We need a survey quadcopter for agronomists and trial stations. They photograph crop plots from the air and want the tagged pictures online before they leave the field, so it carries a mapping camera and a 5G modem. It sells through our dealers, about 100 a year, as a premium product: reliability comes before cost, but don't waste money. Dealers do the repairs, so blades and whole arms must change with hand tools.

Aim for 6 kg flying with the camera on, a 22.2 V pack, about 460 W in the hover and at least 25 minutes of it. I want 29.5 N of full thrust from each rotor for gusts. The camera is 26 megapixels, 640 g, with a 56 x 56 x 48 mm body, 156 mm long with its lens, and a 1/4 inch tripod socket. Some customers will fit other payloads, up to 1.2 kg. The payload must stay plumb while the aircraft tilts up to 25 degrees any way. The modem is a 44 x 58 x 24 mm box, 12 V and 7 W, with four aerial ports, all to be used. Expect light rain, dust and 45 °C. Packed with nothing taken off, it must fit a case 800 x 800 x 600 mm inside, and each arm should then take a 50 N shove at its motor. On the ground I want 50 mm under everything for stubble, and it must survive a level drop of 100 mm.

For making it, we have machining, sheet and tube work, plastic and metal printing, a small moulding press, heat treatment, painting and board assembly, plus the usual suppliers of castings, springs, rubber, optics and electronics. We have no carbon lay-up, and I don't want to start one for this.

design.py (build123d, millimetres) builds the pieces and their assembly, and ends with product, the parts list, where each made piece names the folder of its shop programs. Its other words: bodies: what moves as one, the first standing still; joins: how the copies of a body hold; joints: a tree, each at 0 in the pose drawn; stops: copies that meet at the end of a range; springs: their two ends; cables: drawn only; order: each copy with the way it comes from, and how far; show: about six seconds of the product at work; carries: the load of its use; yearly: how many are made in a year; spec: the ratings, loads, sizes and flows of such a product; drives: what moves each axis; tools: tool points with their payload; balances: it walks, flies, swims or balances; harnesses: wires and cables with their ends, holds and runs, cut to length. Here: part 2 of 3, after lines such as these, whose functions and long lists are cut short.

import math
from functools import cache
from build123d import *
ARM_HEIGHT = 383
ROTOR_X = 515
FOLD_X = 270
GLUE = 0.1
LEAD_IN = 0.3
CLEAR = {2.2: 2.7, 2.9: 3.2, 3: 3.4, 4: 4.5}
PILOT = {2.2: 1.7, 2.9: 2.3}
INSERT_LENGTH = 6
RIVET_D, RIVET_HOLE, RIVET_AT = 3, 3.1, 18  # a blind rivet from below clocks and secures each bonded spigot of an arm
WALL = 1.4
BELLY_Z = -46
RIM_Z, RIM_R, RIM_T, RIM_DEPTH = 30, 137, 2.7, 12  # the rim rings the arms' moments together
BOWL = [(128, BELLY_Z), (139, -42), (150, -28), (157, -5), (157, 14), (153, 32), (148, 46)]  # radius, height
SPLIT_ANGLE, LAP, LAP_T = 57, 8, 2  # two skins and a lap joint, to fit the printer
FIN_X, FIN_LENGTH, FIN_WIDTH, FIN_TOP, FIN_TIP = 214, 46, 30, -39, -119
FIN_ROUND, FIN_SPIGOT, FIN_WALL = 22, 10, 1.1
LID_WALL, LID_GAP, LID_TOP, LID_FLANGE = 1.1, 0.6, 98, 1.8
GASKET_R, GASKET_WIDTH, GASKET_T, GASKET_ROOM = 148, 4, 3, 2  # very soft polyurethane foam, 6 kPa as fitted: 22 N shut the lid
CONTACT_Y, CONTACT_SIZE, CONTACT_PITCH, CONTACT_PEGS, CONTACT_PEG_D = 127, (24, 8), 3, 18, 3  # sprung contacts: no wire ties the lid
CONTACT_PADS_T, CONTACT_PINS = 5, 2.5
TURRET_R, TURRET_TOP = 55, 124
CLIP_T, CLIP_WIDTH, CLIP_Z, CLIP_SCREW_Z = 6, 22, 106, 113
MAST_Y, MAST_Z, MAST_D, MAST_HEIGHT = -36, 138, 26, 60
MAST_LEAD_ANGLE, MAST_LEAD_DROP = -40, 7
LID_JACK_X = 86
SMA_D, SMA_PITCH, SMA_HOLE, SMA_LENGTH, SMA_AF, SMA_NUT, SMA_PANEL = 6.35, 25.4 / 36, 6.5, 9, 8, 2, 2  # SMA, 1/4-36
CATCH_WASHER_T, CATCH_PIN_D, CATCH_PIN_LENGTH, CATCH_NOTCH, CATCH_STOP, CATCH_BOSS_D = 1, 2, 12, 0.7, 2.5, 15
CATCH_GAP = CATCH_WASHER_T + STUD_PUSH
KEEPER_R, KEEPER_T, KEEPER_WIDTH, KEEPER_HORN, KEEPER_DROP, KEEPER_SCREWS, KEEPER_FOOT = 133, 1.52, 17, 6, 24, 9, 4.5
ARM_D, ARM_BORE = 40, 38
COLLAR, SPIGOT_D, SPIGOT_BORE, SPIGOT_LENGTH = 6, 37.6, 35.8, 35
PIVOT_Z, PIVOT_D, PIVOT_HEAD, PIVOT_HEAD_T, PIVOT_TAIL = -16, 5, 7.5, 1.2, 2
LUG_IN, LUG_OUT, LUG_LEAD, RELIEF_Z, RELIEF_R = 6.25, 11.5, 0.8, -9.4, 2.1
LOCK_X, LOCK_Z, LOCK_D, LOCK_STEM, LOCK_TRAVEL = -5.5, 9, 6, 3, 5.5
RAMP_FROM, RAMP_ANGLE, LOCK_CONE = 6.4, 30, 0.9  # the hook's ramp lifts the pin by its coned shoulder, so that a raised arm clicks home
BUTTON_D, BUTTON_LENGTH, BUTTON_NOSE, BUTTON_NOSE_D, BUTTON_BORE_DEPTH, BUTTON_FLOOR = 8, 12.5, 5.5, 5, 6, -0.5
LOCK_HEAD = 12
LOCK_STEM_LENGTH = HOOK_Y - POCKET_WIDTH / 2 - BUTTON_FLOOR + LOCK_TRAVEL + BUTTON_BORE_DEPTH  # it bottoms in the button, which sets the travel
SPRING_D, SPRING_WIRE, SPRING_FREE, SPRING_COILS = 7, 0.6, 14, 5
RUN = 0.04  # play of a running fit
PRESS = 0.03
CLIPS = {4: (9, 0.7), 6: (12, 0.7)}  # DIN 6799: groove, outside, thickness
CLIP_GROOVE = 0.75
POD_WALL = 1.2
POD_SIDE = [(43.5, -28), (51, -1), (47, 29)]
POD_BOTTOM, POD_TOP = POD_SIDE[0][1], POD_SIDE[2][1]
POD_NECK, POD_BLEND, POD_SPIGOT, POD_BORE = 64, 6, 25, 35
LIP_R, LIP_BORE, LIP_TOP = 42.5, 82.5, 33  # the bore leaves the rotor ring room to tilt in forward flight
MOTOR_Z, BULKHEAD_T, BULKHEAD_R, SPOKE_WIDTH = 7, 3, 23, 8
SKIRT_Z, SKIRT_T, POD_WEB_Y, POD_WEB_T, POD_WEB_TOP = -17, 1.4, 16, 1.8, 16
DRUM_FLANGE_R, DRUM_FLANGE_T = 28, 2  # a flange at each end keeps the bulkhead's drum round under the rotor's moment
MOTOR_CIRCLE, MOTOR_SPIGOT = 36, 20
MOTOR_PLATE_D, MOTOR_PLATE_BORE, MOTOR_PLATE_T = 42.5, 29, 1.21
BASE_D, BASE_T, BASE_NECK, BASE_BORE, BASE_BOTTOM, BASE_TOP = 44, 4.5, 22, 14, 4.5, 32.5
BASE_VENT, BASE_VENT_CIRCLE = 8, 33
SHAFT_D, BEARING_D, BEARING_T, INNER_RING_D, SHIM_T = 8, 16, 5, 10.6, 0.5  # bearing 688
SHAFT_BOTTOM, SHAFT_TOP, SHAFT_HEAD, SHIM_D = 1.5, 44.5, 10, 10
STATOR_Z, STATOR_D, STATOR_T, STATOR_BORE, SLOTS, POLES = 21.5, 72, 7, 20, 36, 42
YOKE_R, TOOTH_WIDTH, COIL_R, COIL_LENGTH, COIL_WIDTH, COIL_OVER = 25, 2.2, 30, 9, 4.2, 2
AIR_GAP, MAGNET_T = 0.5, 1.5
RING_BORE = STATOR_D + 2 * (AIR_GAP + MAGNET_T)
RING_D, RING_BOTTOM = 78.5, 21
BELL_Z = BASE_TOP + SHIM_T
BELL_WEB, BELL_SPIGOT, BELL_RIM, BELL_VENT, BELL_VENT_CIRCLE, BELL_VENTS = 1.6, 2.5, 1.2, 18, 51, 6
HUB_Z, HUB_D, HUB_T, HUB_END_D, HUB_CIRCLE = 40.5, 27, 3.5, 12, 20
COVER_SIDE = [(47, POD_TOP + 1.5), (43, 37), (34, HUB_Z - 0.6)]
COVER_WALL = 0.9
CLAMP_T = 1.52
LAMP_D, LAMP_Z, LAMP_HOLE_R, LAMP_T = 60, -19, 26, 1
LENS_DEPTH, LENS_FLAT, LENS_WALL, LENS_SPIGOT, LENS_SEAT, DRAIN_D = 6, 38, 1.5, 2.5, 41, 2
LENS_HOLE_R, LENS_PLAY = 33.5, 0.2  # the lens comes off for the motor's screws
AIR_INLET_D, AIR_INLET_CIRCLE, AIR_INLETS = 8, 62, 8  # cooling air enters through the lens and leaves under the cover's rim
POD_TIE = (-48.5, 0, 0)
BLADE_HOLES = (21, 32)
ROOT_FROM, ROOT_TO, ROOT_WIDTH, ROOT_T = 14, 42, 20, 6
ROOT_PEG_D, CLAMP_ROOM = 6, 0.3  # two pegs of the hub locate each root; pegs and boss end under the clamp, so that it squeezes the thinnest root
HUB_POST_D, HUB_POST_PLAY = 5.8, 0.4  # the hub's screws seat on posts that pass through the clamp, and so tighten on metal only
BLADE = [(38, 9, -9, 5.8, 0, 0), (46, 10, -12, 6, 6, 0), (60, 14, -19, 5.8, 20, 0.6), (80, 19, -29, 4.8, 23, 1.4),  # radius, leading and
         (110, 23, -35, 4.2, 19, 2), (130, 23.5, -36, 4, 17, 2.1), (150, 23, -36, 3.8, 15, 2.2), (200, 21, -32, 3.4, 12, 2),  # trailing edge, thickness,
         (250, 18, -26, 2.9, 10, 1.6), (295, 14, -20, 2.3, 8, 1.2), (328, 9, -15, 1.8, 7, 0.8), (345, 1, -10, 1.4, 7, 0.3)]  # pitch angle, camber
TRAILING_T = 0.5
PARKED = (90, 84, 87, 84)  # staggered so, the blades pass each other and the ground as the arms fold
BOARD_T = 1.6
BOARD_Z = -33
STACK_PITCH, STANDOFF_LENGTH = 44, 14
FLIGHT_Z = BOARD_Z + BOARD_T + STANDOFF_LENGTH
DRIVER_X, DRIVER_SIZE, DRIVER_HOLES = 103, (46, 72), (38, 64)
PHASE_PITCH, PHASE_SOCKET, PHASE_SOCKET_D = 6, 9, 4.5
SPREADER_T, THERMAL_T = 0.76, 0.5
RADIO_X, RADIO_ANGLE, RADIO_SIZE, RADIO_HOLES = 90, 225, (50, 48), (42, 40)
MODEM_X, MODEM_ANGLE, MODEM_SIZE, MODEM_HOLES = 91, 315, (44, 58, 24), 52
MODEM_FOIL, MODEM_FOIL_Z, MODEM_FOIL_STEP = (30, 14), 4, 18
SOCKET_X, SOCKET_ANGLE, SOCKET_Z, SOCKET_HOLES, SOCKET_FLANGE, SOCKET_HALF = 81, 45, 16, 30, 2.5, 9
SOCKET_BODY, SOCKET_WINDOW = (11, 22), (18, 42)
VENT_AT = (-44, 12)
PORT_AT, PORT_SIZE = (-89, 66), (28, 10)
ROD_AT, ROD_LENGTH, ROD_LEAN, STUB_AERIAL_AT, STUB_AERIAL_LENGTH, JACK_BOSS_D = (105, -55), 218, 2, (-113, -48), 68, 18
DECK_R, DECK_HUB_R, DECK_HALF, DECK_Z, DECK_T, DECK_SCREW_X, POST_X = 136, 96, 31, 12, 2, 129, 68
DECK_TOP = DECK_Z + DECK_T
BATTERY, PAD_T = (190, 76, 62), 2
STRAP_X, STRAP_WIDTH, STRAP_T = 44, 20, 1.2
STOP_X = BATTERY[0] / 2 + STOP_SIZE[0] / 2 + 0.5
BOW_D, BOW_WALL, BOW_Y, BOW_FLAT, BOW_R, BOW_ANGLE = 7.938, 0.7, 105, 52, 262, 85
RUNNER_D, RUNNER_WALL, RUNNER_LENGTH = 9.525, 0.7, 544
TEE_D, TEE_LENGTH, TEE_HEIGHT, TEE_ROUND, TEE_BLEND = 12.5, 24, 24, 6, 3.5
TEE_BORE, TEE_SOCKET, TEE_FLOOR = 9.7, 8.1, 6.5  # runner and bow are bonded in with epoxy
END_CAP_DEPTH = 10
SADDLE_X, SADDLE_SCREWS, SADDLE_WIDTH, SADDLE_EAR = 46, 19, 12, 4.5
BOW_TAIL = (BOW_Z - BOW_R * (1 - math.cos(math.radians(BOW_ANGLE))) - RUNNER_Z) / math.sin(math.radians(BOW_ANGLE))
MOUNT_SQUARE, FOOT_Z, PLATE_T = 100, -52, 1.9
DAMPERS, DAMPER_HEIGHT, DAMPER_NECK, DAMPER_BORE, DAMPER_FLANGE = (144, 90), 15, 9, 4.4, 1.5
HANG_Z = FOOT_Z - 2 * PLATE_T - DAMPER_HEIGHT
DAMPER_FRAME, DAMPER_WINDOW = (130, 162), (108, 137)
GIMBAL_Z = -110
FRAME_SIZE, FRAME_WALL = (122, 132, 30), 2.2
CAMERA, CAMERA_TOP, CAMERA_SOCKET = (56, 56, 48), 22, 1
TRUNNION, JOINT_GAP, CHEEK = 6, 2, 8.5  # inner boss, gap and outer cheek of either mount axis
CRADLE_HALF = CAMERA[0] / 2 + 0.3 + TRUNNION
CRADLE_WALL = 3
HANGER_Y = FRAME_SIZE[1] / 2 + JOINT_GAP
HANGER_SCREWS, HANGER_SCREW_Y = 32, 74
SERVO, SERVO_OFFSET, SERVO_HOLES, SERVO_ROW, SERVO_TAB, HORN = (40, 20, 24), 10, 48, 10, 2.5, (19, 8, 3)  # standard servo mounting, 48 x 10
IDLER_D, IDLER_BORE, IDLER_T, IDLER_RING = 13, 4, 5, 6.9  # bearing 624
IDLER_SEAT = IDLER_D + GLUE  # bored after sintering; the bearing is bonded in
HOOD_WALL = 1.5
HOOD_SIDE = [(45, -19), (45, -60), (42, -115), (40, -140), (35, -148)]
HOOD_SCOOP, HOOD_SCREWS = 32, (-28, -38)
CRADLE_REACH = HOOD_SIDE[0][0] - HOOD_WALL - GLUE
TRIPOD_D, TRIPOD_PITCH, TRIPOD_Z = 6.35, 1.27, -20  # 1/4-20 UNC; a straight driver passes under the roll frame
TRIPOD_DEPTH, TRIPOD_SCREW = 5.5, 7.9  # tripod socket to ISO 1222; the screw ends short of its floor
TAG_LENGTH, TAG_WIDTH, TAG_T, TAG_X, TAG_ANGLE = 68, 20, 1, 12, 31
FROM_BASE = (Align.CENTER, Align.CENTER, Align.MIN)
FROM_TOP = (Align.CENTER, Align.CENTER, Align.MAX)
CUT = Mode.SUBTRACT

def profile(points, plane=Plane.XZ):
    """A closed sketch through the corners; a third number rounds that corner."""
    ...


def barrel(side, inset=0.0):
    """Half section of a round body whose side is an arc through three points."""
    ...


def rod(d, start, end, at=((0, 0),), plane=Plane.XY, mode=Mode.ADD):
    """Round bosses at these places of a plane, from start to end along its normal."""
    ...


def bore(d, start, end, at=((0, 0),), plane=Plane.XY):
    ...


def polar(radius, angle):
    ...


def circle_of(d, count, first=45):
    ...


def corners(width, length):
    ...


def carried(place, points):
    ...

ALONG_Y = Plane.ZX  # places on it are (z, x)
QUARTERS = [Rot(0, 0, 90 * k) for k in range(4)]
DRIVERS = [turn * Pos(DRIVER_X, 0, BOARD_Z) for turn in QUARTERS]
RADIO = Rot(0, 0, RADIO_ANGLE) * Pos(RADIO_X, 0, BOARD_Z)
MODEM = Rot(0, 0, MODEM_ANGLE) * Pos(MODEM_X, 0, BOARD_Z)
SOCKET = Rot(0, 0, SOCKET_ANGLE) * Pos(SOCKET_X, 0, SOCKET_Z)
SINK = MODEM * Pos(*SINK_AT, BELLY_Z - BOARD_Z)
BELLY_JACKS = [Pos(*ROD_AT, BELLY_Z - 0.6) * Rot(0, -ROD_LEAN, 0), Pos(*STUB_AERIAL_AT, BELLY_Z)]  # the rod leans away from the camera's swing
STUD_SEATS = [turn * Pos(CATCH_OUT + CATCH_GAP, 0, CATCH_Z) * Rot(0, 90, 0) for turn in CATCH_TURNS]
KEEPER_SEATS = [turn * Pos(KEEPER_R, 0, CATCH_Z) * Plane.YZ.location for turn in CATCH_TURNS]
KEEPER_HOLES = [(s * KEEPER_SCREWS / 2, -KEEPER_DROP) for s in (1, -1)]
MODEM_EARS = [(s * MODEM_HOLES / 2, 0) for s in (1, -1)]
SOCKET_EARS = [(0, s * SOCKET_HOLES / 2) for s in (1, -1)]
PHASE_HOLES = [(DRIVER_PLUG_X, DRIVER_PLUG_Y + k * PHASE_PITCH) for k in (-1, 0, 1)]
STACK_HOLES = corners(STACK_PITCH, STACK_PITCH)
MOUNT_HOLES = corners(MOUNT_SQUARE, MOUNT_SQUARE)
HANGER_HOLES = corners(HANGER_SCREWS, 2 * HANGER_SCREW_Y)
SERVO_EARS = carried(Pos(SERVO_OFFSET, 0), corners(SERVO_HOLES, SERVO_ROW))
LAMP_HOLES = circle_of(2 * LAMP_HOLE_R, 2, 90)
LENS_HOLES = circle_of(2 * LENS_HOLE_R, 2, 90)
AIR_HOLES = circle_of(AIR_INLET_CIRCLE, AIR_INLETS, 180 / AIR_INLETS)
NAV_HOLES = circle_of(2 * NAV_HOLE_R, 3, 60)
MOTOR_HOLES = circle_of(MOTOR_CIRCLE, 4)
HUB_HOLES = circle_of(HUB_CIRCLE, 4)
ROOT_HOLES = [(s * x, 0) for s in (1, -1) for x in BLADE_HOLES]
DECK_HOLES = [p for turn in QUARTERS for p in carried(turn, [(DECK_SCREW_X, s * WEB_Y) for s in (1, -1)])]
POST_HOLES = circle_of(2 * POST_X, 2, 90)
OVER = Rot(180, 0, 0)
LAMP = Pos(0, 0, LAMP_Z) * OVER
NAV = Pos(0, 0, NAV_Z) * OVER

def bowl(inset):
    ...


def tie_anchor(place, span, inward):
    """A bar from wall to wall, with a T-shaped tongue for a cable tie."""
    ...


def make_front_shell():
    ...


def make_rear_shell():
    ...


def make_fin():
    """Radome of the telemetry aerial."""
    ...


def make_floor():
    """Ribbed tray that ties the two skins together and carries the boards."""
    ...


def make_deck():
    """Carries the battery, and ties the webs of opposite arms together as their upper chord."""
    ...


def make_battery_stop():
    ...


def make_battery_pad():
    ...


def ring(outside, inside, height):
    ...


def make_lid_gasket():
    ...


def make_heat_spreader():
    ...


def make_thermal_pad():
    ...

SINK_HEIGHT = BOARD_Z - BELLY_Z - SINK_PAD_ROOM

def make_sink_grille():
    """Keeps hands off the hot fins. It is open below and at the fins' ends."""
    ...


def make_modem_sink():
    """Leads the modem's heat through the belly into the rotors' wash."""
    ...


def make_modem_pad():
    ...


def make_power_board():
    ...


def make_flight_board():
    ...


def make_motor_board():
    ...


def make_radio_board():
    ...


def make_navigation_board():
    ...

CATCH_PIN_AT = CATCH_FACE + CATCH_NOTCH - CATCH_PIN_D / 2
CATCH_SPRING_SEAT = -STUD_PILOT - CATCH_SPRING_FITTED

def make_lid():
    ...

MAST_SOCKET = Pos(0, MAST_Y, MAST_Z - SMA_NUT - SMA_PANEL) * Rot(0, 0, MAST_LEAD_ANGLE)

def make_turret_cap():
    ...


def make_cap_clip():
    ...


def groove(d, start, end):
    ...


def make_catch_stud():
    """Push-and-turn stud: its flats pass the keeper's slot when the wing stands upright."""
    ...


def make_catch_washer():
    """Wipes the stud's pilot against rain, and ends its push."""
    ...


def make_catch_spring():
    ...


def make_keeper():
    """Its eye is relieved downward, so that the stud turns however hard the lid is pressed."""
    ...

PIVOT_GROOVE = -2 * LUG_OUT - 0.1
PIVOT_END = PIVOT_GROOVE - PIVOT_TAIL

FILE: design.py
PIVOT = [(0, PIVOT_HEAD_T), (PIVOT_HEAD / 2 - LEAD_IN, PIVOT_HEAD_T), (PIVOT_HEAD / 2, PIVOT_HEAD_T - LEAD_IN), (PIVOT_HEAD / 2, 0),
         ((PIVOT_D - RUN) / 2, 0), ((PIVOT_D - RUN) / 2, PIVOT_END + LEAD_IN), ((PIVOT_D - RUN) / 2 - LEAD_IN, PIVOT_END), (0, PIVOT_END)]
LOCK_R, STEM_R = LOCK_D / 2 - RUN, (LOCK_STEM - RUN) / 2
LOCK_PIN = [(0, LOCK_HEAD), (LOCK_R - LEAD_IN, LOCK_HEAD), (LOCK_R, LOCK_HEAD - LEAD_IN), (LOCK_R, LOCK_CONE), (LOCK_R - LOCK_CONE, 0),
            (STEM_R, 0), (STEM_R, LEAD_IN - LOCK_STEM_LENGTH), (STEM_R - LEAD_IN, -LOCK_STEM_LENGTH), (0, -LOCK_STEM_LENGTH)]
BUTTON_R, BUTTON_END = BUTTON_D / 2 - 0.1, -BUTTON_NOSE - BUTTON_LENGTH
BUTTON = [(0, 0), (BUTTON_NOSE_D / 2 - LEAD_IN, 0), (BUTTON_NOSE_D / 2, -LEAD_IN), (BUTTON_NOSE_D / 2, -BUTTON_NOSE), (BUTTON_R, -BUTTON_NOSE),
          (BUTTON_R, BUTTON_END + 0.8), (BUTTON_R - 0.8, BUTTON_END), (0, BUTTON_END)]
SPRING_FITTED = LOCK_TRAVEL + BUTTON_NOSE


def make_pivot_pin():
    with BuildPart() as part:
        revolve(profile(PIVOT))
        groove(4, PIVOT_GROOVE - CLIP_GROOVE, PIVOT_GROOVE)
    return part.part


def make_lock_pin():
    with BuildPart() as part:
        revolve(profile(LOCK_PIN))
    return part.part


def make_lock_button():
    with BuildPart() as part:
        revolve(profile(BUTTON))
        bore(LOCK_STEM, -BUTTON_BORE_DEPTH, 0)
    return part.part


def make_lock_spring():
    return ring(SPRING_D, SPRING_D - 2 * SPRING_WIRE, SPRING_FITTED)


# ---- Arm and pod
TUBE_LENGTH = ROTOR_X - POD_NECK - FOLD_X - COLLAR
TUBE_RIVETS = (RIVET_AT, TUBE_LENGTH - RIVET_AT)


def make_arm_tube():
    with BuildPart() as part:
        add(ring(ARM_D, ARM_BORE, TUBE_LENGTH))
        bore(RIVET_HOLE, 0, ARM_D, [(0, z) for z in TUBE_RIVETS], Plane.YZ)
    return part.part


def make_pod():
    with BuildPart() as part:
        revolve(barrel(POD_SIDE))
        rod(ARM_D, -POD_NECK, -LIP_R + 5, plane=Plane.YZ)
        fillet(part.edges().filter_by(GeomType.BSPLINE), POD_BLEND)
        rod(SPIGOT_D, -POD_NECK - POD_SPIGOT, -POD_NECK, plane=Plane.YZ)
        chamfer(part.edges().sort_by(Axis.X)[0], LEAD_IN)
        with BuildPart(mode=CUT):
            revolve(barrel(POD_SIDE, POD_WALL))
            rod(200, POD_BOTTOM + LENS_SPIGOT, POD_TOP - POD_WALL, mode=Mode.INTERSECT)
            rod(POD_BORE, -POD_NECK - POD_SPIGOT, -LIP_R + 5, plane=Plane.YZ)
        rod(2 * LIP_R, POD_TOP, LIP_TOP)
        bore(LIP_BORE, MOTOR_Z, LIP_TOP)
        bore(2 * LENS_SEAT, POD_BOTTOM, LAMP_Z)
        bore(RIVET_HOLE, -ARM_D, 0, [(-POD_NECK - RIVET_AT, 0)])
        with BuildPart():  # the motor's bulkhead: a flanged drum, on two webs from the neck and three T spokes from the barrel
            rod(2 * BULKHEAD_R, SKIRT_Z, MOTOR_Z)
            for z in (SKIRT_Z, MOTOR_Z - DRUM_FLANGE_T):
                rod(2 * DRUM_FLANGE_R, z, z + DRUM_FLANGE_T)
            web = [(-15, SKIRT_Z), (-15, MOTOR_Z), (-19, MOTOR_Z), (-26, POD_WEB_TOP), (-POD_NECK, POD_WEB_TOP), (-POD_NECK, SKIRT_Z)]
            for s in (1, -1):
                extrude(profile(web, Plane.XZ.offset(s * POD_WEB_Y)), POD_WEB_T / 2, both=True)
            with Locations((0, 0, MOTOR_Z)), PolarLocations(BULKHEAD_R - 1, 3, -90, 270):
                Box(40, SPOKE_WIDTH, SKIRT_T, align=(Align.MIN, Align.CENTER, Align.MAX))
                Box(40, POD_WALL, MOTOR_Z - SKIRT_Z, align=(Align.MIN, Align.CENTER, Align.MAX))
            bore(2 * (BULKHEAD_R - SKIRT_T), SKIRT_Z, MOTOR_Z - BULKHEAD_T)
            revolve(barrel(POD_SIDE, POD_WALL / 2), mode=Mode.INTERSECT)
        bore(MOTOR_SPIGOT + 0.2, 0, MOTOR_Z)
        bore(CLEAR[3], 0, MOTOR_Z, MOTOR_HOLES)
        rod(5.5, LAMP_Z, MOTOR_Z - 1, carried(LAMP, LAMP_HOLES))
        bore(PILOT[2.2], LAMP_Z, LAMP_Z + 7, carried(LAMP, LAMP_HOLES))
        lens = POD_BOTTOM - LENS_DEPTH + LENS_WALL
        rod(5.5, lens, MOTOR_Z - 1, LENS_HOLES)
        bore(PILOT[2.2], lens, lens + 7, LENS_HOLES)
        tie_anchor(POD_TIE, POD_BORE + 2, 1)
    return part.part


def make_motor_plate():
    """Spreads the motor screws' load over the nylon bulkhead."""
    with BuildPart() as part:
        add(ring(MOTOR_PLATE_D, MOTOR_PLATE_BORE, MOTOR_PLATE_T))
        bore(CLEAR[3], 0, MOTOR_PLATE_T, MOTOR_HOLES)
    return part.part


def make_motor_cover():
    """Turns with the bell and overlaps the pod's lip against rain. Its vanes draw the cooling air up through the stator."""
    with BuildPart() as part:
        revolve(barrel(COVER_SIDE))
        (r0, z0), (r1, z1), (r2, z2) = COVER_SIDE
        with BuildPart(mode=CUT):
            revolve(barrel([(r0 - COVER_WALL, z0), (r1 - 0.7 * COVER_WALL, z1 - 0.7 * COVER_WALL), (r2, z2 - COVER_WALL)]))
            with Locations((0, 0, BELL_Z + BELL_WEB)), PolarLocations(0, BELL_VENTS, 180 / BELL_VENTS):
                Box(r0, COVER_WALL, z2 - z0, align=(Align.MIN, Align.CENTER, Align.MIN), mode=CUT)
        rod(HUB_D + 3, BELL_Z + BELL_WEB, z2)
        bore(HUB_D + 2 * GLUE, BELL_Z, HUB_Z)
        chamfer(part.edges().filter_by(GeomType.CIRCLE).sort_by_distance((0, 0, BELL_Z))[0], 0.5)
    return part.part


LENS_OUTSIDE = [(0, -LENS_DEPTH), (LENS_FLAT, -LENS_DEPTH), (POD_SIDE[0][0] - 2, -3), (POD_SIDE[0][0], -1), (POD_SIDE[0][0], 0),
                (LENS_SEAT - LENS_PLAY, 0), (LENS_SEAT - LENS_PLAY, LENS_SPIGOT - LEAD_IN), (LENS_SEAT - LENS_PLAY - LEAD_IN, LENS_SPIGOT)]
LENS_INSIDE = [(LENS_SEAT - LENS_WALL, LENS_SPIGOT), (LENS_SEAT - LENS_WALL, -2), (LENS_FLAT - 1, LENS_WALL - LENS_DEPTH), (0, LENS_WALL - LENS_DEPTH)]


def make_lamp_lens():
    with BuildPart() as part:
        revolve(profile(LENS_OUTSIDE + LENS_INSIDE))
        bore(DRAIN_D, -LENS_DEPTH, 0)
        bore(AIR_INLET_D, -LENS_DEPTH, 0, AIR_HOLES)
        bore(CLEAR[2.2], -LENS_DEPTH, 0, LENS_HOLES)
    return part.part


# ---- Motor
SEAT_R, RACE_R = (STATOR_BORE - RUN) / 2, (BEARING_D + 0.03) / 2
BASE_OUTSIDE = [(MOTOR_SPIGOT / 2 - LEAD_IN, BASE_BOTTOM), (MOTOR_SPIGOT / 2, BASE_BOTTOM + LEAD_IN), (MOTOR_SPIGOT / 2, MOTOR_Z), (BASE_D / 2, MOTOR_Z),
                (BASE_D / 2, MOTOR_Z + BASE_T), (BASE_NECK / 2, MOTOR_Z + BASE_T), (BASE_NECK / 2, STATOR_Z), (SEAT_R, STATOR_Z),
                (SEAT_R, BASE_TOP - LEAD_IN), (SEAT_R - LEAD_IN, BASE_TOP)]
BASE_INSIDE = [(RACE_R + LEAD_IN, BASE_TOP), (RACE_R, BASE_TOP - LEAD_IN), (RACE_R, BASE_TOP - BEARING_T), (BASE_BORE / 2, BASE_TOP - BEARING_T),
               (BASE_BORE / 2, BASE_BOTTOM + BEARING_T), (RACE_R, BASE_BOTTOM + BEARING_T), (RACE_R, BASE_BOTTOM + LEAD_IN), (RACE_R + LEAD_IN, BASE_BOTTOM)]
BELL_SEAT_R = (RING_BORE - RUN) / 2
BELL_OUTSIDE = [(BELL_SEAT_R - LEAD_IN, BELL_Z - BELL_SPIGOT), (BELL_SEAT_R, BELL_Z - BELL_SPIGOT + LEAD_IN), (BELL_SEAT_R, BELL_Z), (RING_D / 2, BELL_Z),
                (RING_D / 2, BELL_Z + BELL_WEB), (HUB_D / 2, BELL_Z + BELL_WEB), (HUB_D / 2, HUB_Z - LEAD_IN), (HUB_D / 2 - LEAD_IN, HUB_Z), (0, HUB_Z)]
BELL_INSIDE = [(0, BELL_Z), (RING_BORE / 2 - BELL_RIM, BELL_Z), (RING_BORE / 2 - BELL_RIM, BELL_Z - BELL_SPIGOT)]
RING_INSIDE = [(RING_BORE / 2 + LEAD_IN, BELL_Z), (RING_BORE / 2, BELL_Z - LEAD_IN), (RING_BORE / 2, RING_BOTTOM)]
SHAFT_GROOVE = BASE_BOTTOM - SHIM_T
SHAFT = [(0, SHAFT_BOTTOM), (SHAFT_D / 2 - LEAD_IN, SHAFT_BOTTOM), (SHAFT_D / 2, SHAFT_BOTTOM + LEAD_IN), (SHAFT_D / 2, HUB_Z), (SHAFT_HEAD / 2, HUB_Z),
         (SHAFT_HEAD / 2, SHAFT_TOP - LEAD_IN), (SHAFT_HEAD / 2 - LEAD_IN, SHAFT_TOP), (0, SHAFT_TOP)]


def make_motor_base():
    with BuildPart() as part:
        revolve(profile(BASE_OUTSIDE + BASE_INSIDE))
        bore(3, MOTOR_Z, MOTOR_Z + BASE_T, MOTOR_HOLES)
        bore(BASE_VENT, MOTOR_Z, MOTOR_Z + BASE_T, circle_of(BASE_VENT_CIRCLE, 4, 0))
    return part.part


def make_motor_bell():
    with BuildPart() as part:
        revolve(profile(BELL_OUTSIDE + BELL_INSIDE))
        bore(SHAFT_D - PRESS, BELL_Z, HUB_Z)
        bore(3, BELL_Z, HUB_Z, HUB_HOLES)
        bore(BELL_VENT, BELL_Z, HUB_Z, circle_of(BELL_VENT_CIRCLE, BELL_VENTS, 0))
    return part.part


def make_rotor_ring():
    with BuildPart() as part:
        revolve(profile(RING_INSIDE + [(RING_D / 2, RING_BOTTOM), (RING_D / 2, BELL_Z)]))
    return part.part


def make_motor_shaft():
    """The bell lifts against its head, which also centres the hub."""
    with BuildPart() as part:
        revolve(profile(SHAFT))
        groove(6, SHAFT_GROOVE - CLIP_GROOVE, SHAFT_GROOVE)
    return part.part


# ---- Rotor
def hub_outline():
    """Three circles and the tangents between them."""
    big, small, far = HUB_D / 2, HUB_END_D / 2, BLADE_HOLES[-1]
    angle = math.degrees(math.acos((big - small) / far))
    (x0, y0), (x1, y1) = polar(big, angle), polar(small, angle)
    with BuildSketch() as sketch:
        with BuildLine():
            for s in (1, -1):
                ThreePointArc((-x0, s * y0), (0, s * big), (x0, s * y0))
                ThreePointArc((s * (far + x1), y1), (s * (far + small), 0), (s * (far + x1), -y1))
                for t in (1, -1):
                    Line((s * x0, t * y0), (s * (far + x1), t * y1))
        make_face()
    return sketch.sketch


HUB_BOSS_D, HUB_BOSS_TOP, HUB_HEIGHT = HUB_D - 1, HUB_T + ROOT_T - CLAMP_ROOM, HUB_T + ROOT_T + CLAMP_T


def make_rotor_hub():
    with BuildPart() as part:
        extrude(hub_outline(), HUB_T, dir=(0, 0, 1))
        rod(ROOT_PEG_D - RUN, HUB_T, HUB_BOSS_TOP, ROOT_HOLES)
        chamfer(part.edges().group_by(Axis.Z)[-1], LEAD_IN)
        rod(HUB_BOSS_D, HUB_T, HUB_BOSS_TOP)
        rod(HUB_POST_D, HUB_BOSS_TOP, HUB_HEIGHT, HUB_HOLES)
        bore(SHAFT_HEAD + PRESS, 0, HUB_HEIGHT)
        bore(CLEAR[3], 0, HUB_HEIGHT, HUB_HOLES)
        bore(3, 0, HUB_HEIGHT, ROOT_HOLES)
    return part.part


def make_blade_clamp():
    with BuildPart() as part:
        extrude(hub_outline(), CLAMP_T, dir=(0, 0, 1))
        bore(CLEAR[3], 0, CLAMP_T, ROOT_HOLES)
        bore(HUB_POST_D + HUB_POST_PLAY, 0, CLAMP_T, HUB_HOLES)
    return part.part


def camber_point(row, hand, share, lift=0.0):
    """A point of a blade section, from the leading edge (share 0) to the trailing edge (1). hand 1 turns anticlockwise."""
    x, lead, trail, _, pitch, camber = row
    y = lead + (trail - lead) * share
    return x, hand * y, y * math.tan(math.radians(pitch)) + 4 * camber * share * (1 - share) + lift


def section_point(row, hand, angle):
    """Runs from the trailing edge (0) over the nose (180) and back below. The section is thickest at a quarter of its chord."""
    aft, up = polar(1, angle)
    thickness = (row[3] - TRAILING_T / 2) * up * (1 - aft) / 1.3 + polar(TRAILING_T, angle / 2)[0]
    return camber_point(row, hand, (1 + aft) / 2, thickness / 2)[1:]


def blade_moulding(hand):
    with BuildPart() as part:
        for row in BLADE:
            with BuildSketch(Plane.YZ.offset(row[0])):
                with BuildLine():
                    around = Spline(*(section_point(row, hand, angle) for angle in range(0, 361, 20)))
                    Line(around @ 1, around @ 0)
                make_face()
        loft()
        with BuildPart():  # the root runs out into the blade beyond the clamp
            with BuildSketch(), Locations(((ROOT_FROM + ROOT_TO) / 2, 0)):
                RectangleRounded(ROOT_TO - ROOT_FROM, ROOT_WIDTH + 2, 2)
            extrude(amount=ROOT_T / 2, both=True, taper=2)
            for s in (1, -1):
                extrude(profile([(BLADE[0][0], s * ROOT_T / 2), (ROOT_TO, s * ROOT_T / 2), (ROOT_TO, s * ROOT_T / 4)]), ROOT_WIDTH, both=True, mode=CUT)
    return part.part


def blade(hand):
    with BuildPart() as part:
        add(blade_moulding(hand))
        bore(ROOT_PEG_D, -ROOT_T, ROOT_T, ROOT_HOLES[:2])
    return part.part


def make_left_blade():
    return blade(1)


def make_right_blade():
    return blade(-1)


# ---- Landing gear
def make_bow():
    with BuildPart() as part:
        with BuildLine(Plane.XZ) as path:
            Line((-BOW_FLAT, 0), (BOW_FLAT, 0))
            for s in (1, -1):
                arc = CenterArc((s * BOW_FLAT, -BOW_R), BOW_R, 90, -s * BOW_ANGLE)
                PolarLine(arc @ 1, BOW_TAIL - TEE_FLOOR, direction=arc % 1)
        with BuildSketch(Plane(path.wire() @ 0, z_dir=path.wire() % 0)):
            Circle(BOW_D / 2)
            Circle(BOW_D / 2 - BOW_WALL, mode=CUT)
        sweep(path=path.wire())
    return part.part


def make_runner():
    return ring(RUNNER_D, RUNNER_D - 2 * RUNNER_WALL, RUNNER_LENGTH)


def make_tee():
    """The bows can turn in their saddles, so the tees alone hold the aircraft upright along the runners."""
    r, end = TEE_D / 2, TEE_LENGTH / 2
    side = [(end, -r), (end, r), (r, r, TEE_BLEND), (r, TEE_HEIGHT)]
    with BuildPart() as part:
        extrude(profile(side + [(-y, *rest) for y, *rest in side[::-1]], Plane.YZ), r, both=True)
        flanks = part.faces().filter_by(Axis.X).edges()
        fillet([e for e in flanks if abs(e.center().Y) < end - LEAD_IN and e.center().Z < TEE_HEIGHT - LEAD_IN], TEE_ROUND)
        bore(TEE_BORE, -end, end, plane=ALONG_Y)
        bore(TEE_SOCKET, TEE_FLOOR, TEE_HEIGHT)
        chamfer([mouth.edge() for face in part.faces().filter_by(GeomType.PLANE) for mouth in face.inner_wires()], LEAD_IN)
    return part.part


def make_runner_cap():
    with BuildPart() as part:
        revolve(profile([(0, 4), (TEE_D / 2, 4, 4), (TEE_D / 2, -END_CAP_DEPTH), (RUNNER_D / 2 + 0.4, -END_CAP_DEPTH),
                         (RUNNER_D / 2 + GLUE, 1 - END_CAP_DEPTH), (RUNNER_D / 2 + GLUE, 0), (RUNNER_D / 2 - 1, 0), (1, 1.5), (0, 1.5)]))
    return part.part


def make_saddle():
    """Clamps a bow against the belly; its ears stay 0.3 clear so that the screws squeeze the tube."""
    with BuildPart() as part:
        with BuildSketch(Plane.XY.offset(-SADDLE_EAR)):
            RectangleRounded(SADDLE_WIDTH, SADDLE_SCREWS + 9, 3)
        extrude(amount=SADDLE_EAR)
        rod(BOW_D + 4.5, -SADDLE_WIDTH / 2, SADDLE_WIDTH / 2, [(0, -BOW_D / 2)], Plane.YZ)
        split(bisect_by=Plane.XY.offset(-0.3), keep=Keep.BOTTOM)
        with BuildSketch(Plane.YZ):
            SlotCenterToCenter(BOW_D, BOW_D, rotation=90)
        extrude(amount=SADDLE_WIDTH, both=True, mode=CUT)
        bore(CLEAR[3], -SADDLE_EAR, 0, [(0, s * SADDLE_SCREWS / 2) for s in (1, -1)])
    return part.part


# ---- Camera mount
def make_belly_plate():
    with BuildPart() as part:
        with BuildSketch() as plan:
            Rectangle(MOUNT_SQUARE + 8, DAMPERS[1])
            with GridLocations(0, DAMPERS[1] + 3, 1, 2):
                Rectangle(DAMPERS[0] + 18, 21)
            Rectangle(MOUNT_SQUARE - 14, MOUNT_SQUARE - 6, mode=CUT)
            fillet(plan.vertices(), 8)
        extrude(amount=PLATE_T)
        bore(CLEAR[4], 0, PLATE_T, MOUNT_HOLES)
        bore(DAMPER_NECK, 0, PLATE_T, corners(*DAMPERS))
    return part.part


def make_damper_plate():
    with BuildPart() as part:
        with BuildSketch() as plan:
            Rectangle(*DAMPER_FRAME)
            with GridLocations(0, DAMPERS[1], 1, 2):
                Rectangle(DAMPERS[0] + 18, 18)
            Rectangle(*DAMPER_WINDOW, mode=CUT)
            fillet(plan.vertices(), 7)
        extrude(amount=PLATE_T)
        bore(CLEAR[2.9], 0, PLATE_T, HANGER_HOLES)
        bore(DAMPER_NECK, 0, PLATE_T, corners(*DAMPERS))
    return part.part


# Either mount axis has a servo at one end and a bearing at the other. These planes lie on the cheeks' inner faces and look inward.
ROLL_SERVO = Plane((0, HANGER_Y, 0), x_dir=(-1, 0, 0), z_dir=(0, -1, 0))
ROLL_IDLER = Plane((0, -HANGER_Y, 0), x_dir=(1, 0, 0), z_dir=(0, 1, 0))
PITCH_SERVO = Plane((CRADLE_HALF + JOINT_GAP, 0, 0), x_dir=(0, 1, 0), z_dir=(-1, 0, 0))
PITCH_IDLER = Plane((-CRADLE_HALF - JOINT_GAP, 0, 0), x_dir=(0, 1, 0), z_dir=(1, 0, 0))
HORN_TOP, HORN_SCREW_SEAT, NUT_SEAT = 1 + HORN[2], JOINT_GAP + TRUNNION - 2, JOINT_GAP + 2


def servo_seat(plane):
    with Locations(plane.location * Pos(SERVO_OFFSET, 0)):
        Box(SERVO_HOLES + 8, SERVO[1] + 5, CHEEK, align=FROM_TOP)
        Box(SERVO[0] + 0.5, SERVO[1] + 0.5, CHEEK, align=FROM_TOP, mode=CUT)
    bore(PILOT[2.9], -CHEEK, 0, SERVO_EARS, plane)


def idler_seat(plane):
    rod(IDLER_D + 7, -CHEEK, 0, plane=plane)
    bore(IDLER_SEAT, -CHEEK, IDLER_T - CHEEK, plane=plane)
    bore(IDLER_D - 3, -CHEEK, 0, plane=plane)


def horn_boss(plane):
    with Locations(plane.location * Pos(0, 0, JOINT_GAP)):
        Box(HORN[0] + 6, HORN[1] + 6, TRUNNION, align=FROM_BASE)
    with BuildSketch(plane) as pocket:
        SlotOverall(HORN[0] + 0.4, HORN[1] + 0.3)
    extrude(pocket.sketch, HORN_TOP, mode=CUT)
    bore(CLEAR[3], 0, JOINT_GAP + TRUNNION, plane=plane)
    bore(6.5, HORN_SCREW_SEAT, JOINT_GAP + TRUNNION, plane=plane)


def nut_boss(plane):
    rod(14, JOINT_GAP, JOINT_GAP + TRUNNION, plane=plane)
    bore(IDLER_BORE + 0.2, 0, JOINT_GAP + TRUNNION, plane=plane)
    with BuildSketch(plane.offset(NUT_SEAT)) as pocket:
        RegularPolygon(3.65, 6, major_radius=False)
    extrude(pocket.sketch, TRUNNION - 2, mode=CUT)


def hanger(way):
    """A cheek that hangs from the damper plate, with its two screw feet."""
    top = HANG_Z - GIMBAL_Z
    side = Plane.XZ.offset(-way * HANGER_Y)
    half = HANGER_SCREWS / 2 + 6
    extrude(profile([(-half, top), (-16, -12, 8), (16, -12, 8), (half, top)], side), CHEEK, dir=(0, way, 0))
    extrude(profile([(-13, top - 11, 3), (-11, 15, 3), (11, 15, 3), (13, top - 11, 3)], side), CHEEK, dir=(0, way, 0), mode=CUT)
    feet = [p for p in HANGER_HOLES if p[1] * way > 0]
    rod(9, top - 10, top, feet)
    bore(PILOT[2.9], top - 9, top, feet)


def make_servo_hanger():
    with BuildPart() as part:
        hanger(1)
        servo_seat(ROLL_SERVO)
    return part.part


def make_bearing_hanger():
    with BuildPart() as part:
        hanger(-1)
        idler_seat(ROLL_IDLER)
        bore(PILOT[2.2], -CHEEK, 0, [(TAG_X, 0)], ROLL_IDLER)
    return part.part


def make_roll_frame():
    width, length, height = FRAME_SIZE
    with BuildPart() as part:
        with BuildSketch():
            RectangleRounded(width, length, 5)
            RectangleRounded(width - 2 * FRAME_WALL, length - 2 * FRAME_WALL, 3, mode=CUT)
            with GridLocations(2 * (CRADLE_HALF + JOINT_GAP) + FRAME_WALL, 0, 2, 1):
                Rectangle(FRAME_WALL, length - FRAME_WALL)
        extrude(amount=height / 2, both=True)
        horn_boss(ROLL_SERVO)
        nut_boss(ROLL_IDLER)
        servo_seat(PITCH_SERVO)
        idler_seat(PITCH_IDLER)
        with Locations((width / 2, SERVO_OFFSET, 0)):  # ways in for servo and bearing
            Box(10, SERVO_HOLES + 9, SERVO[1] + 1, mode=CUT)
        bore(IDLER_D + 2, -width, -CHEEK, plane=PITCH_IDLER)
    return part.part


def make_cradle():
    back, reach = CAMERA[1] / 2, CRADLE_REACH
    inner = CRADLE_HALF - TRUNNION
    with BuildPart() as part:
        for s in (1, -1):  # outriggers for the hood
            extrude(profile([(s * inner, -10), (s * (inner + CRADLE_WALL + 1), -10), (s * (inner + CRADLE_WALL + 1), HOOD_SCREWS[0] + 4, 2),
                             (s * 50, HOOD_SCREWS[0] + 4), (s * 50, HOOD_SCREWS[1] - 4), (s * inner, HOOD_SCREWS[1] - 4)]), 6, both=True)
        rod(2 * reach, -100, 0, mode=Mode.INTERSECT)
        with BuildSketch():
            RectangleRounded(2 * (inner + CRADLE_WALL), 2 * (back + CRADLE_WALL), 3)
            with Locations((0, -0.25)):
                Rectangle(2 * inner, 2 * back + 0.5, mode=CUT)
        extrude(amount=12, both=True)
        horn_boss(PITCH_SERVO)
        nut_boss(PITCH_IDLER)
        ear = [(-16, -10), (-8, TRIPOD_Z - 8, 5), (8, TRIPOD_Z - 8, 5), (16, -10)]
        extrude(profile(ear, Plane.XZ.offset(-back)), CRADLE_WALL, dir=(0, 1, 0))
        bore(6.6, 0, back + CRADLE_WALL, [(TRIPOD_Z, 0)], ALONG_Y)
        bore(6.6, -back - CRADLE_WALL, back + CRADLE_WALL, plane=ALONG_Y)  # the driver's way to the roll horn's screw
        for s in (1, -1):
            bore(4, s * (reach - INSERT_LENGTH - 1.5), s * 50, [(0, z) for z in HOOD_SCREWS], Plane.YZ)
    return part.part


def make_lens_hood():
    (top_r, top), (mouth_r, mouth) = HOOD_SIDE[0], HOOD_SIDE[-1]
    radii = (None, 200, 200, 8, None)
    with BuildPart() as part:
        sides = [[(r - inset, z, radius) if radius else (r - inset, z) for (r, z), radius in zip(HOOD_SIDE, radii)] for inset in (0, HOOD_WALL)]
        revolve(profile(sides[0] + sides[1][::-1], Plane.YZ))
        with BuildSketch(Plane.XY.offset(mouth + 1)):  # four short petals
            Circle(mouth_r)
            Circle(mouth_r - HOOD_WALL - 0.5, mode=CUT)
            with PolarLocations(0, 2, 0, 180):
                Rectangle(2 * top_r, 38, mode=CUT)
        extrude(amount=-6)
        scoop = [(-top_r - 1, top - HOOD_SCOOP), (-1.5, top), (1.5, top), (top_r + 1, top - HOOD_SCOOP), (top_r + 1, 0), (-top_r - 1, 0)]
        extrude(profile(scoop, Plane.YZ), 2 * top_r, both=True, mode=CUT)
        bore(CLEAR[2.9], -2 * top_r, 2 * top_r, [(0, z) for z in HOOD_SCREWS], Plane.YZ)
    return part.part


def make_warning_tag():
    with BuildPart() as part:
        half = TAG_WIDTH / 2
        extrude(profile([(-5, -4, 2), (8, -half, 4), (TAG_LENGTH, 3 - half, 2), (TAG_LENGTH, half - 3, 2), (8, half, 4), (-5, 4, 2)], Plane.XY), TAG_T, dir=(0, 0, 1))
        bore(CLEAR[2.2], 0, TAG_T)
    return part.part


# ---- Standard parts
def button_screw(d, length):
    """ISO 7380."""
    head, height, key = {3: (5.7, 1.65, 2), 4: (7.6, 2.2, 2.5), TRIPOD_D: (11.1, 3.35, 4)}[d]
    with BuildPart() as part:
        revolve(profile([(0, -length), (0.4 * d, -length), (d / 2, 0.12 * d - length), (d / 2, 0), (head / 2, 0),
                         (head / 2, 0.2 * height), (0.38 * head, 0.7 * height), (0.23 * head, height), (0, height)]))
        with BuildSketch(Plane.XY.offset(height)):
            RegularPolygon(key / 2, 6, major_radius=False)
        extrude(amount=-0.7 * height, mode=CUT)
    return part.part


def tapping_screw(d, length):
    head, height = {2.2: (4.2, 1.8), 2.9: (5.5, 2.4)}[d]
    with BuildPart() as part:
        revolve(profile([(0, -length), (0.1 * d, -length), (d / 2, 0.8 * d - length), (d / 2, 0), (head / 2, 0),
                         (head / 2, 0.55 * height), (head / 3, height), (0, height)]))
        with Locations((0, 0, height)), PolarLocations(0, 2, 0, 180):
            Box(head / 2, 0.6, height, mode=CUT)
    return part.part


def nut(flats, d, height):
    with BuildPart() as part:
        with BuildSketch():
            RegularPolygon(flats / 2, 6, major_radius=False)
            Circle(d / 2, mode=CUT)
        extrude(amount=height)
    return part.part


def insert(d):
    with BuildPart() as part:
        rod(d + 1, -INSERT_LENGTH, 0)
        bore(d, -INSERT_LENGTH, 0)
    return part.part


def blind_rivet(grip):
    """ISO 15973, closed end, as set."""
    r = RIVET_D / 2
    with BuildPart() as part:
        revolve(profile([(0, 1), (r, 1), (2 * r, 0.3), (2 * r, 0), (r, 0), (r, -grip), (1.4 * r, -grip - 0.3), (1.4 * r, -grip - 1.5), (r, -grip - 2.5), (0, -grip - 2.5)]))
    return part.part


def dowel(d, length):
    with BuildPart() as part:
        rod(d, 0, length)
    return part.part

def e_clip(d):
    """DIN 6799, open toward +x."""
    outside, thickness = CLIPS[d]
    with BuildPart() as part:
        with BuildSketch():
            Circle(outside / 2)
            Circle(d / 2, mode=CUT)
            Rectangle(outside, 0.85 * d, align=(Align.MIN, Align.CENTER), mode=CUT)
        extrude(amount=thickness)
    return part.part


def bearing_ring(outside, inside, width):
    with BuildPart() as part:
        add(ring(outside, inside, width))
        chamfer(part.edges().filter_by(GeomType.CIRCLE), LEAD_IN)
    return part.part


# ---- Bought units
def make_stator_core():
    with BuildPart() as part:
        with BuildSketch():
            Circle(STATOR_D / 2)
            Circle(STATOR_D / 2 - 1.2, mode=CUT)
            with PolarLocations(STATOR_D / 2, SLOTS, 180 / SLOTS):
                Rectangle(4, 1.6, mode=CUT)
            with PolarLocations(COIL_R, SLOTS):
                Rectangle(COIL_LENGTH + 2, TOOTH_WIDTH)
            Circle(YOKE_R)
            Circle(STATOR_BORE / 2, mode=CUT)
            with PolarLocations(17.5, 8):
                Circle(5, mode=CUT)
        extrude(amount=STATOR_T)
    return part.part


def make_stator_winding():
    with BuildPart() as part:
        with Locations((0, 0, STATOR_T / 2)), PolarLocations(COIL_R, SLOTS):
            Box(COIL_LENGTH, COIL_WIDTH, STATOR_T + 2 * COIL_OVER)
            Box(COIL_LENGTH, TOOTH_WIDTH, STATOR_T, mode=CUT)
        revolve(profile([(YOKE_R - 1, -COIL_OVER - 1), (YOKE_R + 3, -COIL_OVER - 1), (YOKE_R + 3, -1), (YOKE_R - 1, -1)]))
    return part.part


def make_magnet_ring():
    with BuildPart() as part:
        with BuildSketch():
            Circle((RING_BORE - RUN) / 2)
            Circle(RING_BORE / 2 - MAGNET_T, mode=CUT)
            with PolarLocations(RING_BORE / 2 - MAGNET_T, POLES):
                Rectangle(2, 1, mode=CUT)
        extrude(amount=STATOR_T)
    return part.part


def make_battery():
    with BuildPart() as part:
        Box(*BATTERY, align=FROM_BASE)
        fillet(part.edges(), 4)
    return part.part


def make_battery_strap():
    height = DECK_T + PAD_T + BATTERY[2]
    with BuildPart() as part:
        for grow, mode in ((STRAP_T, Mode.ADD), (0, CUT)):
            half = BATTERY[1] / 2 + grow
            loop = [(-half, -grow, 0.5 + grow), (half, -grow, 0.5 + grow), (half, height + grow, 4 + grow), (-half, height + grow, 4 + grow)]
            extrude(profile(loop, Plane.YZ), STRAP_WIDTH / 2, both=True, mode=mode)
    return part.part


def make_battery_socket():
    """XT90 panel socket."""
    with BuildPart() as part:
        with BuildSketch():
            RectangleRounded(13, SOCKET_HOLES + 8, 4)
        extrude(amount=SOCKET_FLANGE)
        Box(*SOCKET_BODY, 2 * SOCKET_HALF)
        bore(CLEAR[2.9], 0, SOCKET_FLANGE, SOCKET_EARS)
    return part.part


def make_phase_socket():
    """Takes a 3.5 mm bullet plug."""
    with BuildPart() as part:
        rod(PHASE_SOCKET_D, 0, PHASE_SOCKET)
        rod(2, -BOARD_T - 0.8, 0)
        bore(3.5, 1.5, PHASE_SOCKET)
    return part.part


PORT_DROP, PORT_RISE = 5, 10


def make_payload_socket():
    """Micro-Fit 2x8 panel socket."""
    with BuildPart() as part:
        with Locations((0, 0, -PORT_DROP)):
            Box(*PORT_SIZE, PORT_DROP + PORT_RISE, align=FROM_BASE)
        Box(PORT_SIZE[0] + 6, PORT_SIZE[1] + 6, 1.5, align=FROM_TOP)
    return part.part


CONTACT_Z = RIM_Z + GASKET_ROOM - CONTACT_PADS_T


def contact_block(height):
    Box(*CONTACT_SIZE, height, align=FROM_BASE)
    rod(CONTACT_PEG_D, -LID_FLANGE, 0, circle_of(CONTACT_PEGS, 2, 0))


def make_contact_pins():
    height = CONTACT_Z - DECK_TOP
    with BuildPart() as part:
        contact_block(height - CONTACT_PINS)
        rod(1.5, 0, height, [((k - 2.5) * CONTACT_PITCH, 0) for k in range(6)])
    return part.part


def make_contact_pads():
    with BuildPart() as part:
        contact_block(CONTACT_PADS_T)
    return part.part


MODEM_PORT_X, MODEM_PORT_TOP, MODEM_AERIALS = -15, MODEM_SIZE[2] + 1.2, [(18.5, y) for y in (-22, -12, -2, 8)]
MODEM_PORTS = {"power": (18, 7), "serial": (4, 7), "usb": (-14, 9.5)}  # place and width of each socket


def make_modem():
    with BuildPart() as part:
        with BuildSketch():
            RectangleRounded(*MODEM_SIZE[:2], 3)
        extrude(amount=MODEM_SIZE[2])
        with Locations((4, 0, MODEM_SIZE[2])), GridLocations(0, 5, 1, 9):
            Box(22, 2.5, 8, mode=CUT)
        with BuildSketch():
            SlotCenterToCenter(MODEM_HOLES, 7)
        extrude(amount=BOARD_T)
        bore(CLEAR[2.2], 0, BOARD_T, MODEM_EARS)
        for y, width in MODEM_PORTS.values():
            with Locations((MODEM_PORT_X, y, MODEM_PORT_TOP)):
                Box(5, width, 2, align=FROM_TOP)
        rod(2, MODEM_SIZE[2], MODEM_PORT_TOP, MODEM_AERIALS)
    return part.part


def make_rubber_standoff():
    with BuildPart() as part:
        rod(7, 0, STANDOFF_LENGTH)
        rod(3, -6, 0)
        bore(3, STANDOFF_LENGTH - 6, STANDOFF_LENGTH)
    return part.part


SMA_TAIL = 8


def make_sma_jack():
    """Its shoulder lies on z = 0; the thread points to +z."""
    with BuildPart() as part:
        with BuildSketch():
            RegularPolygon(SMA_AF / 2, 6, major_radius=False)
        extrude(amount=-2)
        rod(3.5, -SMA_TAIL, 0)
        rod(SMA_D, 0, SMA_LENGTH)
    return part.part


def angled_jack():
    with BuildPart() as part:
        Box(SMA_AF, SMA_AF, SMA_AF, align=FROM_TOP)
        rod(3.5, 0, SMA_TAIL, [(0, SMA_PANEL - MAST_LEAD_DROP)], Plane.YZ)
        rod(SMA_D, 0, SMA_LENGTH)
    return part.part


SMA_GRIP = SMA_LENGTH - SMA_PANEL - SMA_NUT + 1


def aerial(side):
    with BuildPart() as part:
        revolve(profile([(0, 0), *side, (0, side[-1][1])]))
        bore(SMA_D, 0, SMA_GRIP)
    return part.part


def make_mast():
    r = MAST_D / 2
    return aerial([(r, 0, 3), (r, 18), (r - 0.6, 18.5), (r - 0.6, 19.5), (r, 20), (r - 0.5, MAST_HEIGHT, 2)])


def make_rod_aerial():
    return aerial([(8, 0, 1), (8.5, 48), (7, 52), (7, 110), (3.5, ROD_LENGTH, 2)])


def make_stub_aerial():
    return aerial([(5, 0), (5, 12), (4.5, 13), (5, 14), (5, STUB_AERIAL_LENGTH, 2)])


FOIL = (12, 0.5, 46)


def make_foil_aerial():
    with BuildPart() as part:
        Box(*FOIL, align=(Align.CENTER, Align.MAX, Align.MAX))
    return part.part


def make_modem_foil():
    with BuildPart() as part:
        with Locations((BOWL[3][0], 0, MODEM_FOIL_Z)):
            Box(10, *MODEM_FOIL)
        add(bowl(WALL + GLUE), mode=Mode.INTERSECT)
        add(bowl(WALL + GLUE + FOIL[1]), mode=CUT)
    return part.part


def make_damper():
    half, neck = DAMPER_HEIGHT / 2, DAMPER_NECK / 2
    end = half + PLATE_T + DAMPER_FLANGE
    upper = [(6.5, half), (neck, half), (neck, half + PLATE_T), (6, half + PLATE_T), (6, end), (DAMPER_BORE / 2, end), (DAMPER_BORE / 2, half - 2)]
    with BuildPart() as part:
        revolve(profile([(9.5, 0, 12), *upper, (7, 0), *((r, -z) for r, z in upper[::-1])]))
    return part.part


def make_safety_screw():
    with BuildPart() as part:
        revolve(profile([(0, 2.5), (5.5, 2.5, 1), (5.5, 0), (DAMPER_BORE / 2, 0), (DAMPER_BORE / 2, -5), (2, -6), (2, -60), (0, -60)]))
    return part.part


def make_safety_nut():
    with BuildPart() as part:
        add(nut(7, 4, 5))
        add(ring(11, 4, 1.2))
    return part.part


def make_servo_case():
    with BuildPart() as part:
        with Locations((SERVO_OFFSET, 0, 0)):
            Box(*SERVO, align=FROM_TOP)
        fillet(part.edges().filter_by(Axis.Z), 1.5)
        with Locations((SERVO_OFFSET, 0, -CHEEK)):
            Box(SERVO_HOLES + 7, SERVO[1] - 3, SERVO_TAB, align=FROM_TOP)
        bore(CLEAR[2.9], -SERVO[2], 0, SERVO_EARS)
        bore(6 + RUN, -6, 0)
    return part.part


def make_servo_horn():
    with BuildPart() as part:
        rod(6, -6, 1)
        with BuildSketch(Plane.XY.offset(1)):
            SlotOverall(*HORN[:2])
        extrude(amount=HORN[2])
        bore(3, -2, HORN_TOP)
    return part.part


def make_camera():
    front = CAMERA_TOP - CAMERA[2]
    with BuildPart() as part:
        with Locations((0, 0, CAMERA_TOP)):
            Box(*CAMERA, align=FROM_TOP)
        fillet(part.edges().filter_by(Axis.Z), 4)
        with Locations((0, 0, CAMERA_TOP)):  # socket for power, shutter and data
            Box(9, 18, 2 * CAMERA_SOCKET)
        revolve(profile([(0, front), (27, front), (27, -44), (35, -48), (35, -75), (36, -76), (36, -105), (35, -106),
                         (35, -134, 1), (30, -134), (28, -128), (0, -131)]))
        bore(TRIPOD_D, CAMERA[1] / 2 - TRIPOD_DEPTH, CAMERA[1] / 2, [(TRIPOD_Z, 0)], ALONG_Y)
    return part.part


def make_vent_membrane():
    with BuildPart() as part:
        rod(12, 0, 0.3)
    return part.part


# ---- Places in the product
HULL = Pos(0, 0, ARM_HEIGHT)
ARMS = [HULL * turn for turn in QUARTERS]
FOLDS = [arm * Pos(FOLD_X, 0, 0) for arm in ARMS]
PODS = [arm * Pos(ROTOR_X, 0, 0) for arm in ARMS]
ROTORS = [pod * Rot(0, 0, angle) for pod, angle in zip(PODS, PARKED)]
TO_X, TO_Y, TO_MINUS_Y = Rot(0, 90, 0), Rot(-90, 0, 0), Rot(90, 0, 0)
PIVOTS = [fold * Pos(0, -LUG_OUT, PIVOT_Z) * TO_MINUS_Y for fold in FOLDS]
LOCKS = [fold * Pos(LOCK_X, 0, LOCK_Z) * TO_Y for fold in FOLDS]
CATCHES = [HULL * seat for seat in STUD_SEATS]
KEEPERS = [HULL * seat * Pos(0, 0, -KEEPER_T) for seat in KEEPER_SEATS]
HALVES = [Rot(0, 0, 0), Rot(0, 0, 180)]
DRIVER_BOARDS = [HULL * place * Pos(0, 0, SPREADER_T + THERMAL_T) for place in DRIVERS]
JACKS = [*(HULL * seat * Pos(0, 0, SMA_PANEL) * OVER for seat in BELLY_JACKS), HULL * Pos(LID_JACK_X, 0, LID_TOP - SMA_PANEL) * HALVES[1], HULL * MAST_SOCKET]
ON_JACK = Pos(0, 0, SMA_PANEL + SMA_NUT)
FOIL_AT = HULL * Pos(FIN_X, FIN_WIDTH / 2 - FIN_WALL, FIN_TOP - 10)
MODEM_FOILS = [HULL * Rot(0, 0, MODEM_ANGLE + k * MODEM_FOIL_STEP) for k in (-1, 0, 1)]
GIMBAL = HULL * Pos(0, 0, GIMBAL_Z)
HOOD_SEATS = [GIMBAL * turn * Pos(0, 0, z) * TO_X for turn in HALVES for z in HOOD_SCREWS]
SERVOS = [GIMBAL * plane.location for plane in (ROLL_SERVO, PITCH_SERVO)]
IDLERS = [GIMBAL * plane.location for plane in (ROLL_IDLER, PITCH_IDLER)]
TAG = IDLERS[0] * Pos(TAG_X, 0, -CHEEK) * OVER * Rot(0, 0, TAG_ANGLE)


def copies(piece, places, z=0.0, at=((0, 0),), turn=Rot(0, 0, 0)):
    """The piece at height z of each place, once at each of these points."""
    return [place * Pos(x, y, z) * turn * piece for place in places for x, y in at]


if __name__ == "__main__":
    small_screw, large_screw = tapping_screw(2.2, 6.5), tapping_screw(2.9, 9.5)
    assembly = Compound(children=[
        HULL * Rot(0, 0, SPLIT_ANGLE) * make_rear_shell(),  # Rear shell-1
        HULL * Rot(0, 0, SPLIT_ANGLE) * make_front_shell(),  # Front shell-1
        HULL * make_floor(),  # Floor-1
        HULL * Pos(FIN_X, 0, 0) * make_fin(),  # Fin-1
        FOIL_AT * make_foil_aerial(),  # Foil aerial-1
        HULL * Pos(*VENT_AT, BELLY_Z + WALL) * make_vent_membrane(),  # Vent membrane-1
        HULL * Pos(0, 0, RIM_Z) * make_lid_gasket(),  # Lid gasket-1
        *copies(insert(3), [HULL], DECK_Z, DECK_HOLES),  # Deck insert
        HULL * Pos(0, 0, DECK_Z) * make_deck(),  # Deck-1
        *copies(button_screw(3, 8), [HULL], DECK_TOP, DECK_HOLES),  # Deck screw
        *copies(large_screw, [HULL], DECK_TOP, POST_HOLES),  # Post screw
        HULL * Pos(0, CONTACT_Y, DECK_TOP) * make_contact_pins(),  # Contact pins-1
        *copies(make_keeper(), KEEPERS),  # Keeper
        *copies(small_screw, KEEPERS, 0, KEEPER_HOLES, OVER),  # Keeper screw
        *copies(make_battery_stop(), [HULL * turn for turn in HALVES], DECK_TOP, [(STOP_X, 0)]),  # Battery stop
        HULL * Pos(0, 0, DECK_TOP) * make_battery_pad(),  # Battery pad-1
        HULL * Pos(0, 0, DECK_TOP + PAD_T) * make_battery(),  # Battery-1
        *copies(make_battery_strap(), [HULL], DECK_Z, [(STRAP_X, 0), (-STRAP_X, 0)]),  # Battery strap
        HULL * SOCKET * make_battery_socket(),  # Battery socket-1
        *copies(large_screw, [HULL * SOCKET], SOCKET_FLANGE, SOCKET_EARS),  # Socket screw
        *copies(insert(3), [HULL], BOARD_Z, STACK_HOLES),  # Stack insert
        HULL * Pos(0, 0, BOARD_Z) * make_power_board(),  # Power board-1
        *copies(make_rubber_standoff(), [HULL], BOARD_Z + BOARD_T, STACK_HOLES),  # Rubber standoff
        HULL * Pos(0, 0, FLIGHT_Z) * make_flight_board(),  # Flight board-1
        *copies(button_screw(3, 6), [HULL], FLIGHT_Z + BOARD_T, STACK_HOLES),  # Stack screw
        *copies(make_heat_spreader(), DRIVER_BOARDS, -SPREADER_T - THERMAL_T),  # Heat spreader
        *copies(make_thermal_pad(), DRIVER_BOARDS, -THERMAL_T),  # Thermal pad
        *copies(make_motor_board(), DRIVER_BOARDS),  # Motor board
        *copies(make_phase_socket(), DRIVER_BOARDS, BOARD_T, PHASE_HOLES),  # Phase socket
        *copies(tapping_screw(2.2, 9.5), DRIVER_BOARDS, BOARD_T, corners(*DRIVER_HOLES)),  # Driver screw
        HULL * RADIO * make_radio_board(),  # Radio board-1
        *copies(small_screw, [HULL * RADIO], BOARD_T, corners(*RADIO_HOLES)),  # Radio screw
        HULL * MODEM * make_modem(),  # Modem-1
        *copies(small_screw, [HULL * MODEM], BOARD_T, MODEM_EARS),  # Modem screw
        HULL * SINK * make_modem_sink(),  # Modem sink-1
        HULL * SINK * make_sink_grille(),  # Sink grille-1
        HULL * SINK * Pos(0, 0, SINK_HEIGHT) * make_modem_pad(),  # Modem pad-1
        *copies(make_modem_foil(), MODEM_FOILS),  # Modem foil
        HULL * Pos(*PORT_AT, BELLY_Z) * make_payload_socket(),  # Payload socket-1
        *copies(make_sma_jack(), JACKS[:2]),  # SMA jack
        JACKS[2] * angled_jack(),  # Lid socket-1
        JACKS[3] * angled_jack(),  # Mast socket-1
        *copies(nut(SMA_AF, SMA_D, SMA_NUT), JACKS, SMA_PANEL),  # SMA nut
        JACKS[0] * ON_JACK * make_rod_aerial(),  # Rod aerial-1
        JACKS[1] * ON_JACK * make_stub_aerial(),  # Stub aerial-1
        JACKS[3] * ON_JACK * make_mast(),  # Mast-1
        HULL * make_lid(),  # Lid-1
        HULL * make_turret_cap(),  # Turret cap-1
        *copies(make_cap_clip(), [HULL * turn for turn in HALVES]),  # Cap clip
        *copies(large_screw, [HULL * turn for turn in HALVES], CLIP_SCREW_Z, [(TURRET_R + 3.5, 0)], TO_X),  # Clip screw
        HULL * NAV * make_navigation_board(),  # Navigation board-1
        *copies(small_screw, [HULL * NAV], BOARD_T, NAV_HOLES),  # Navigation screw
        HULL * Pos(0, CONTACT_Y, CONTACT_Z + CONTACT_PADS_T) * OVER * make_contact_pads(),  # Contact pads-1
        *copies(make_catch_stud(), CATCHES),  # Catch stud
        *copies(make_catch_spring(), CATCHES, CATCH_SPRING_SEAT),  # Catch spring
        *copies(make_catch_washer(), CATCHES, -CATCH_GAP),  # Catch washer
        *copies(dowel(CATCH_PIN_D, CATCH_PIN_LENGTH), CATCHES, CATCH_PIN_AT, [(0, -CATCH_PIN_LENGTH / 2)], TO_Y),  # Catch pin
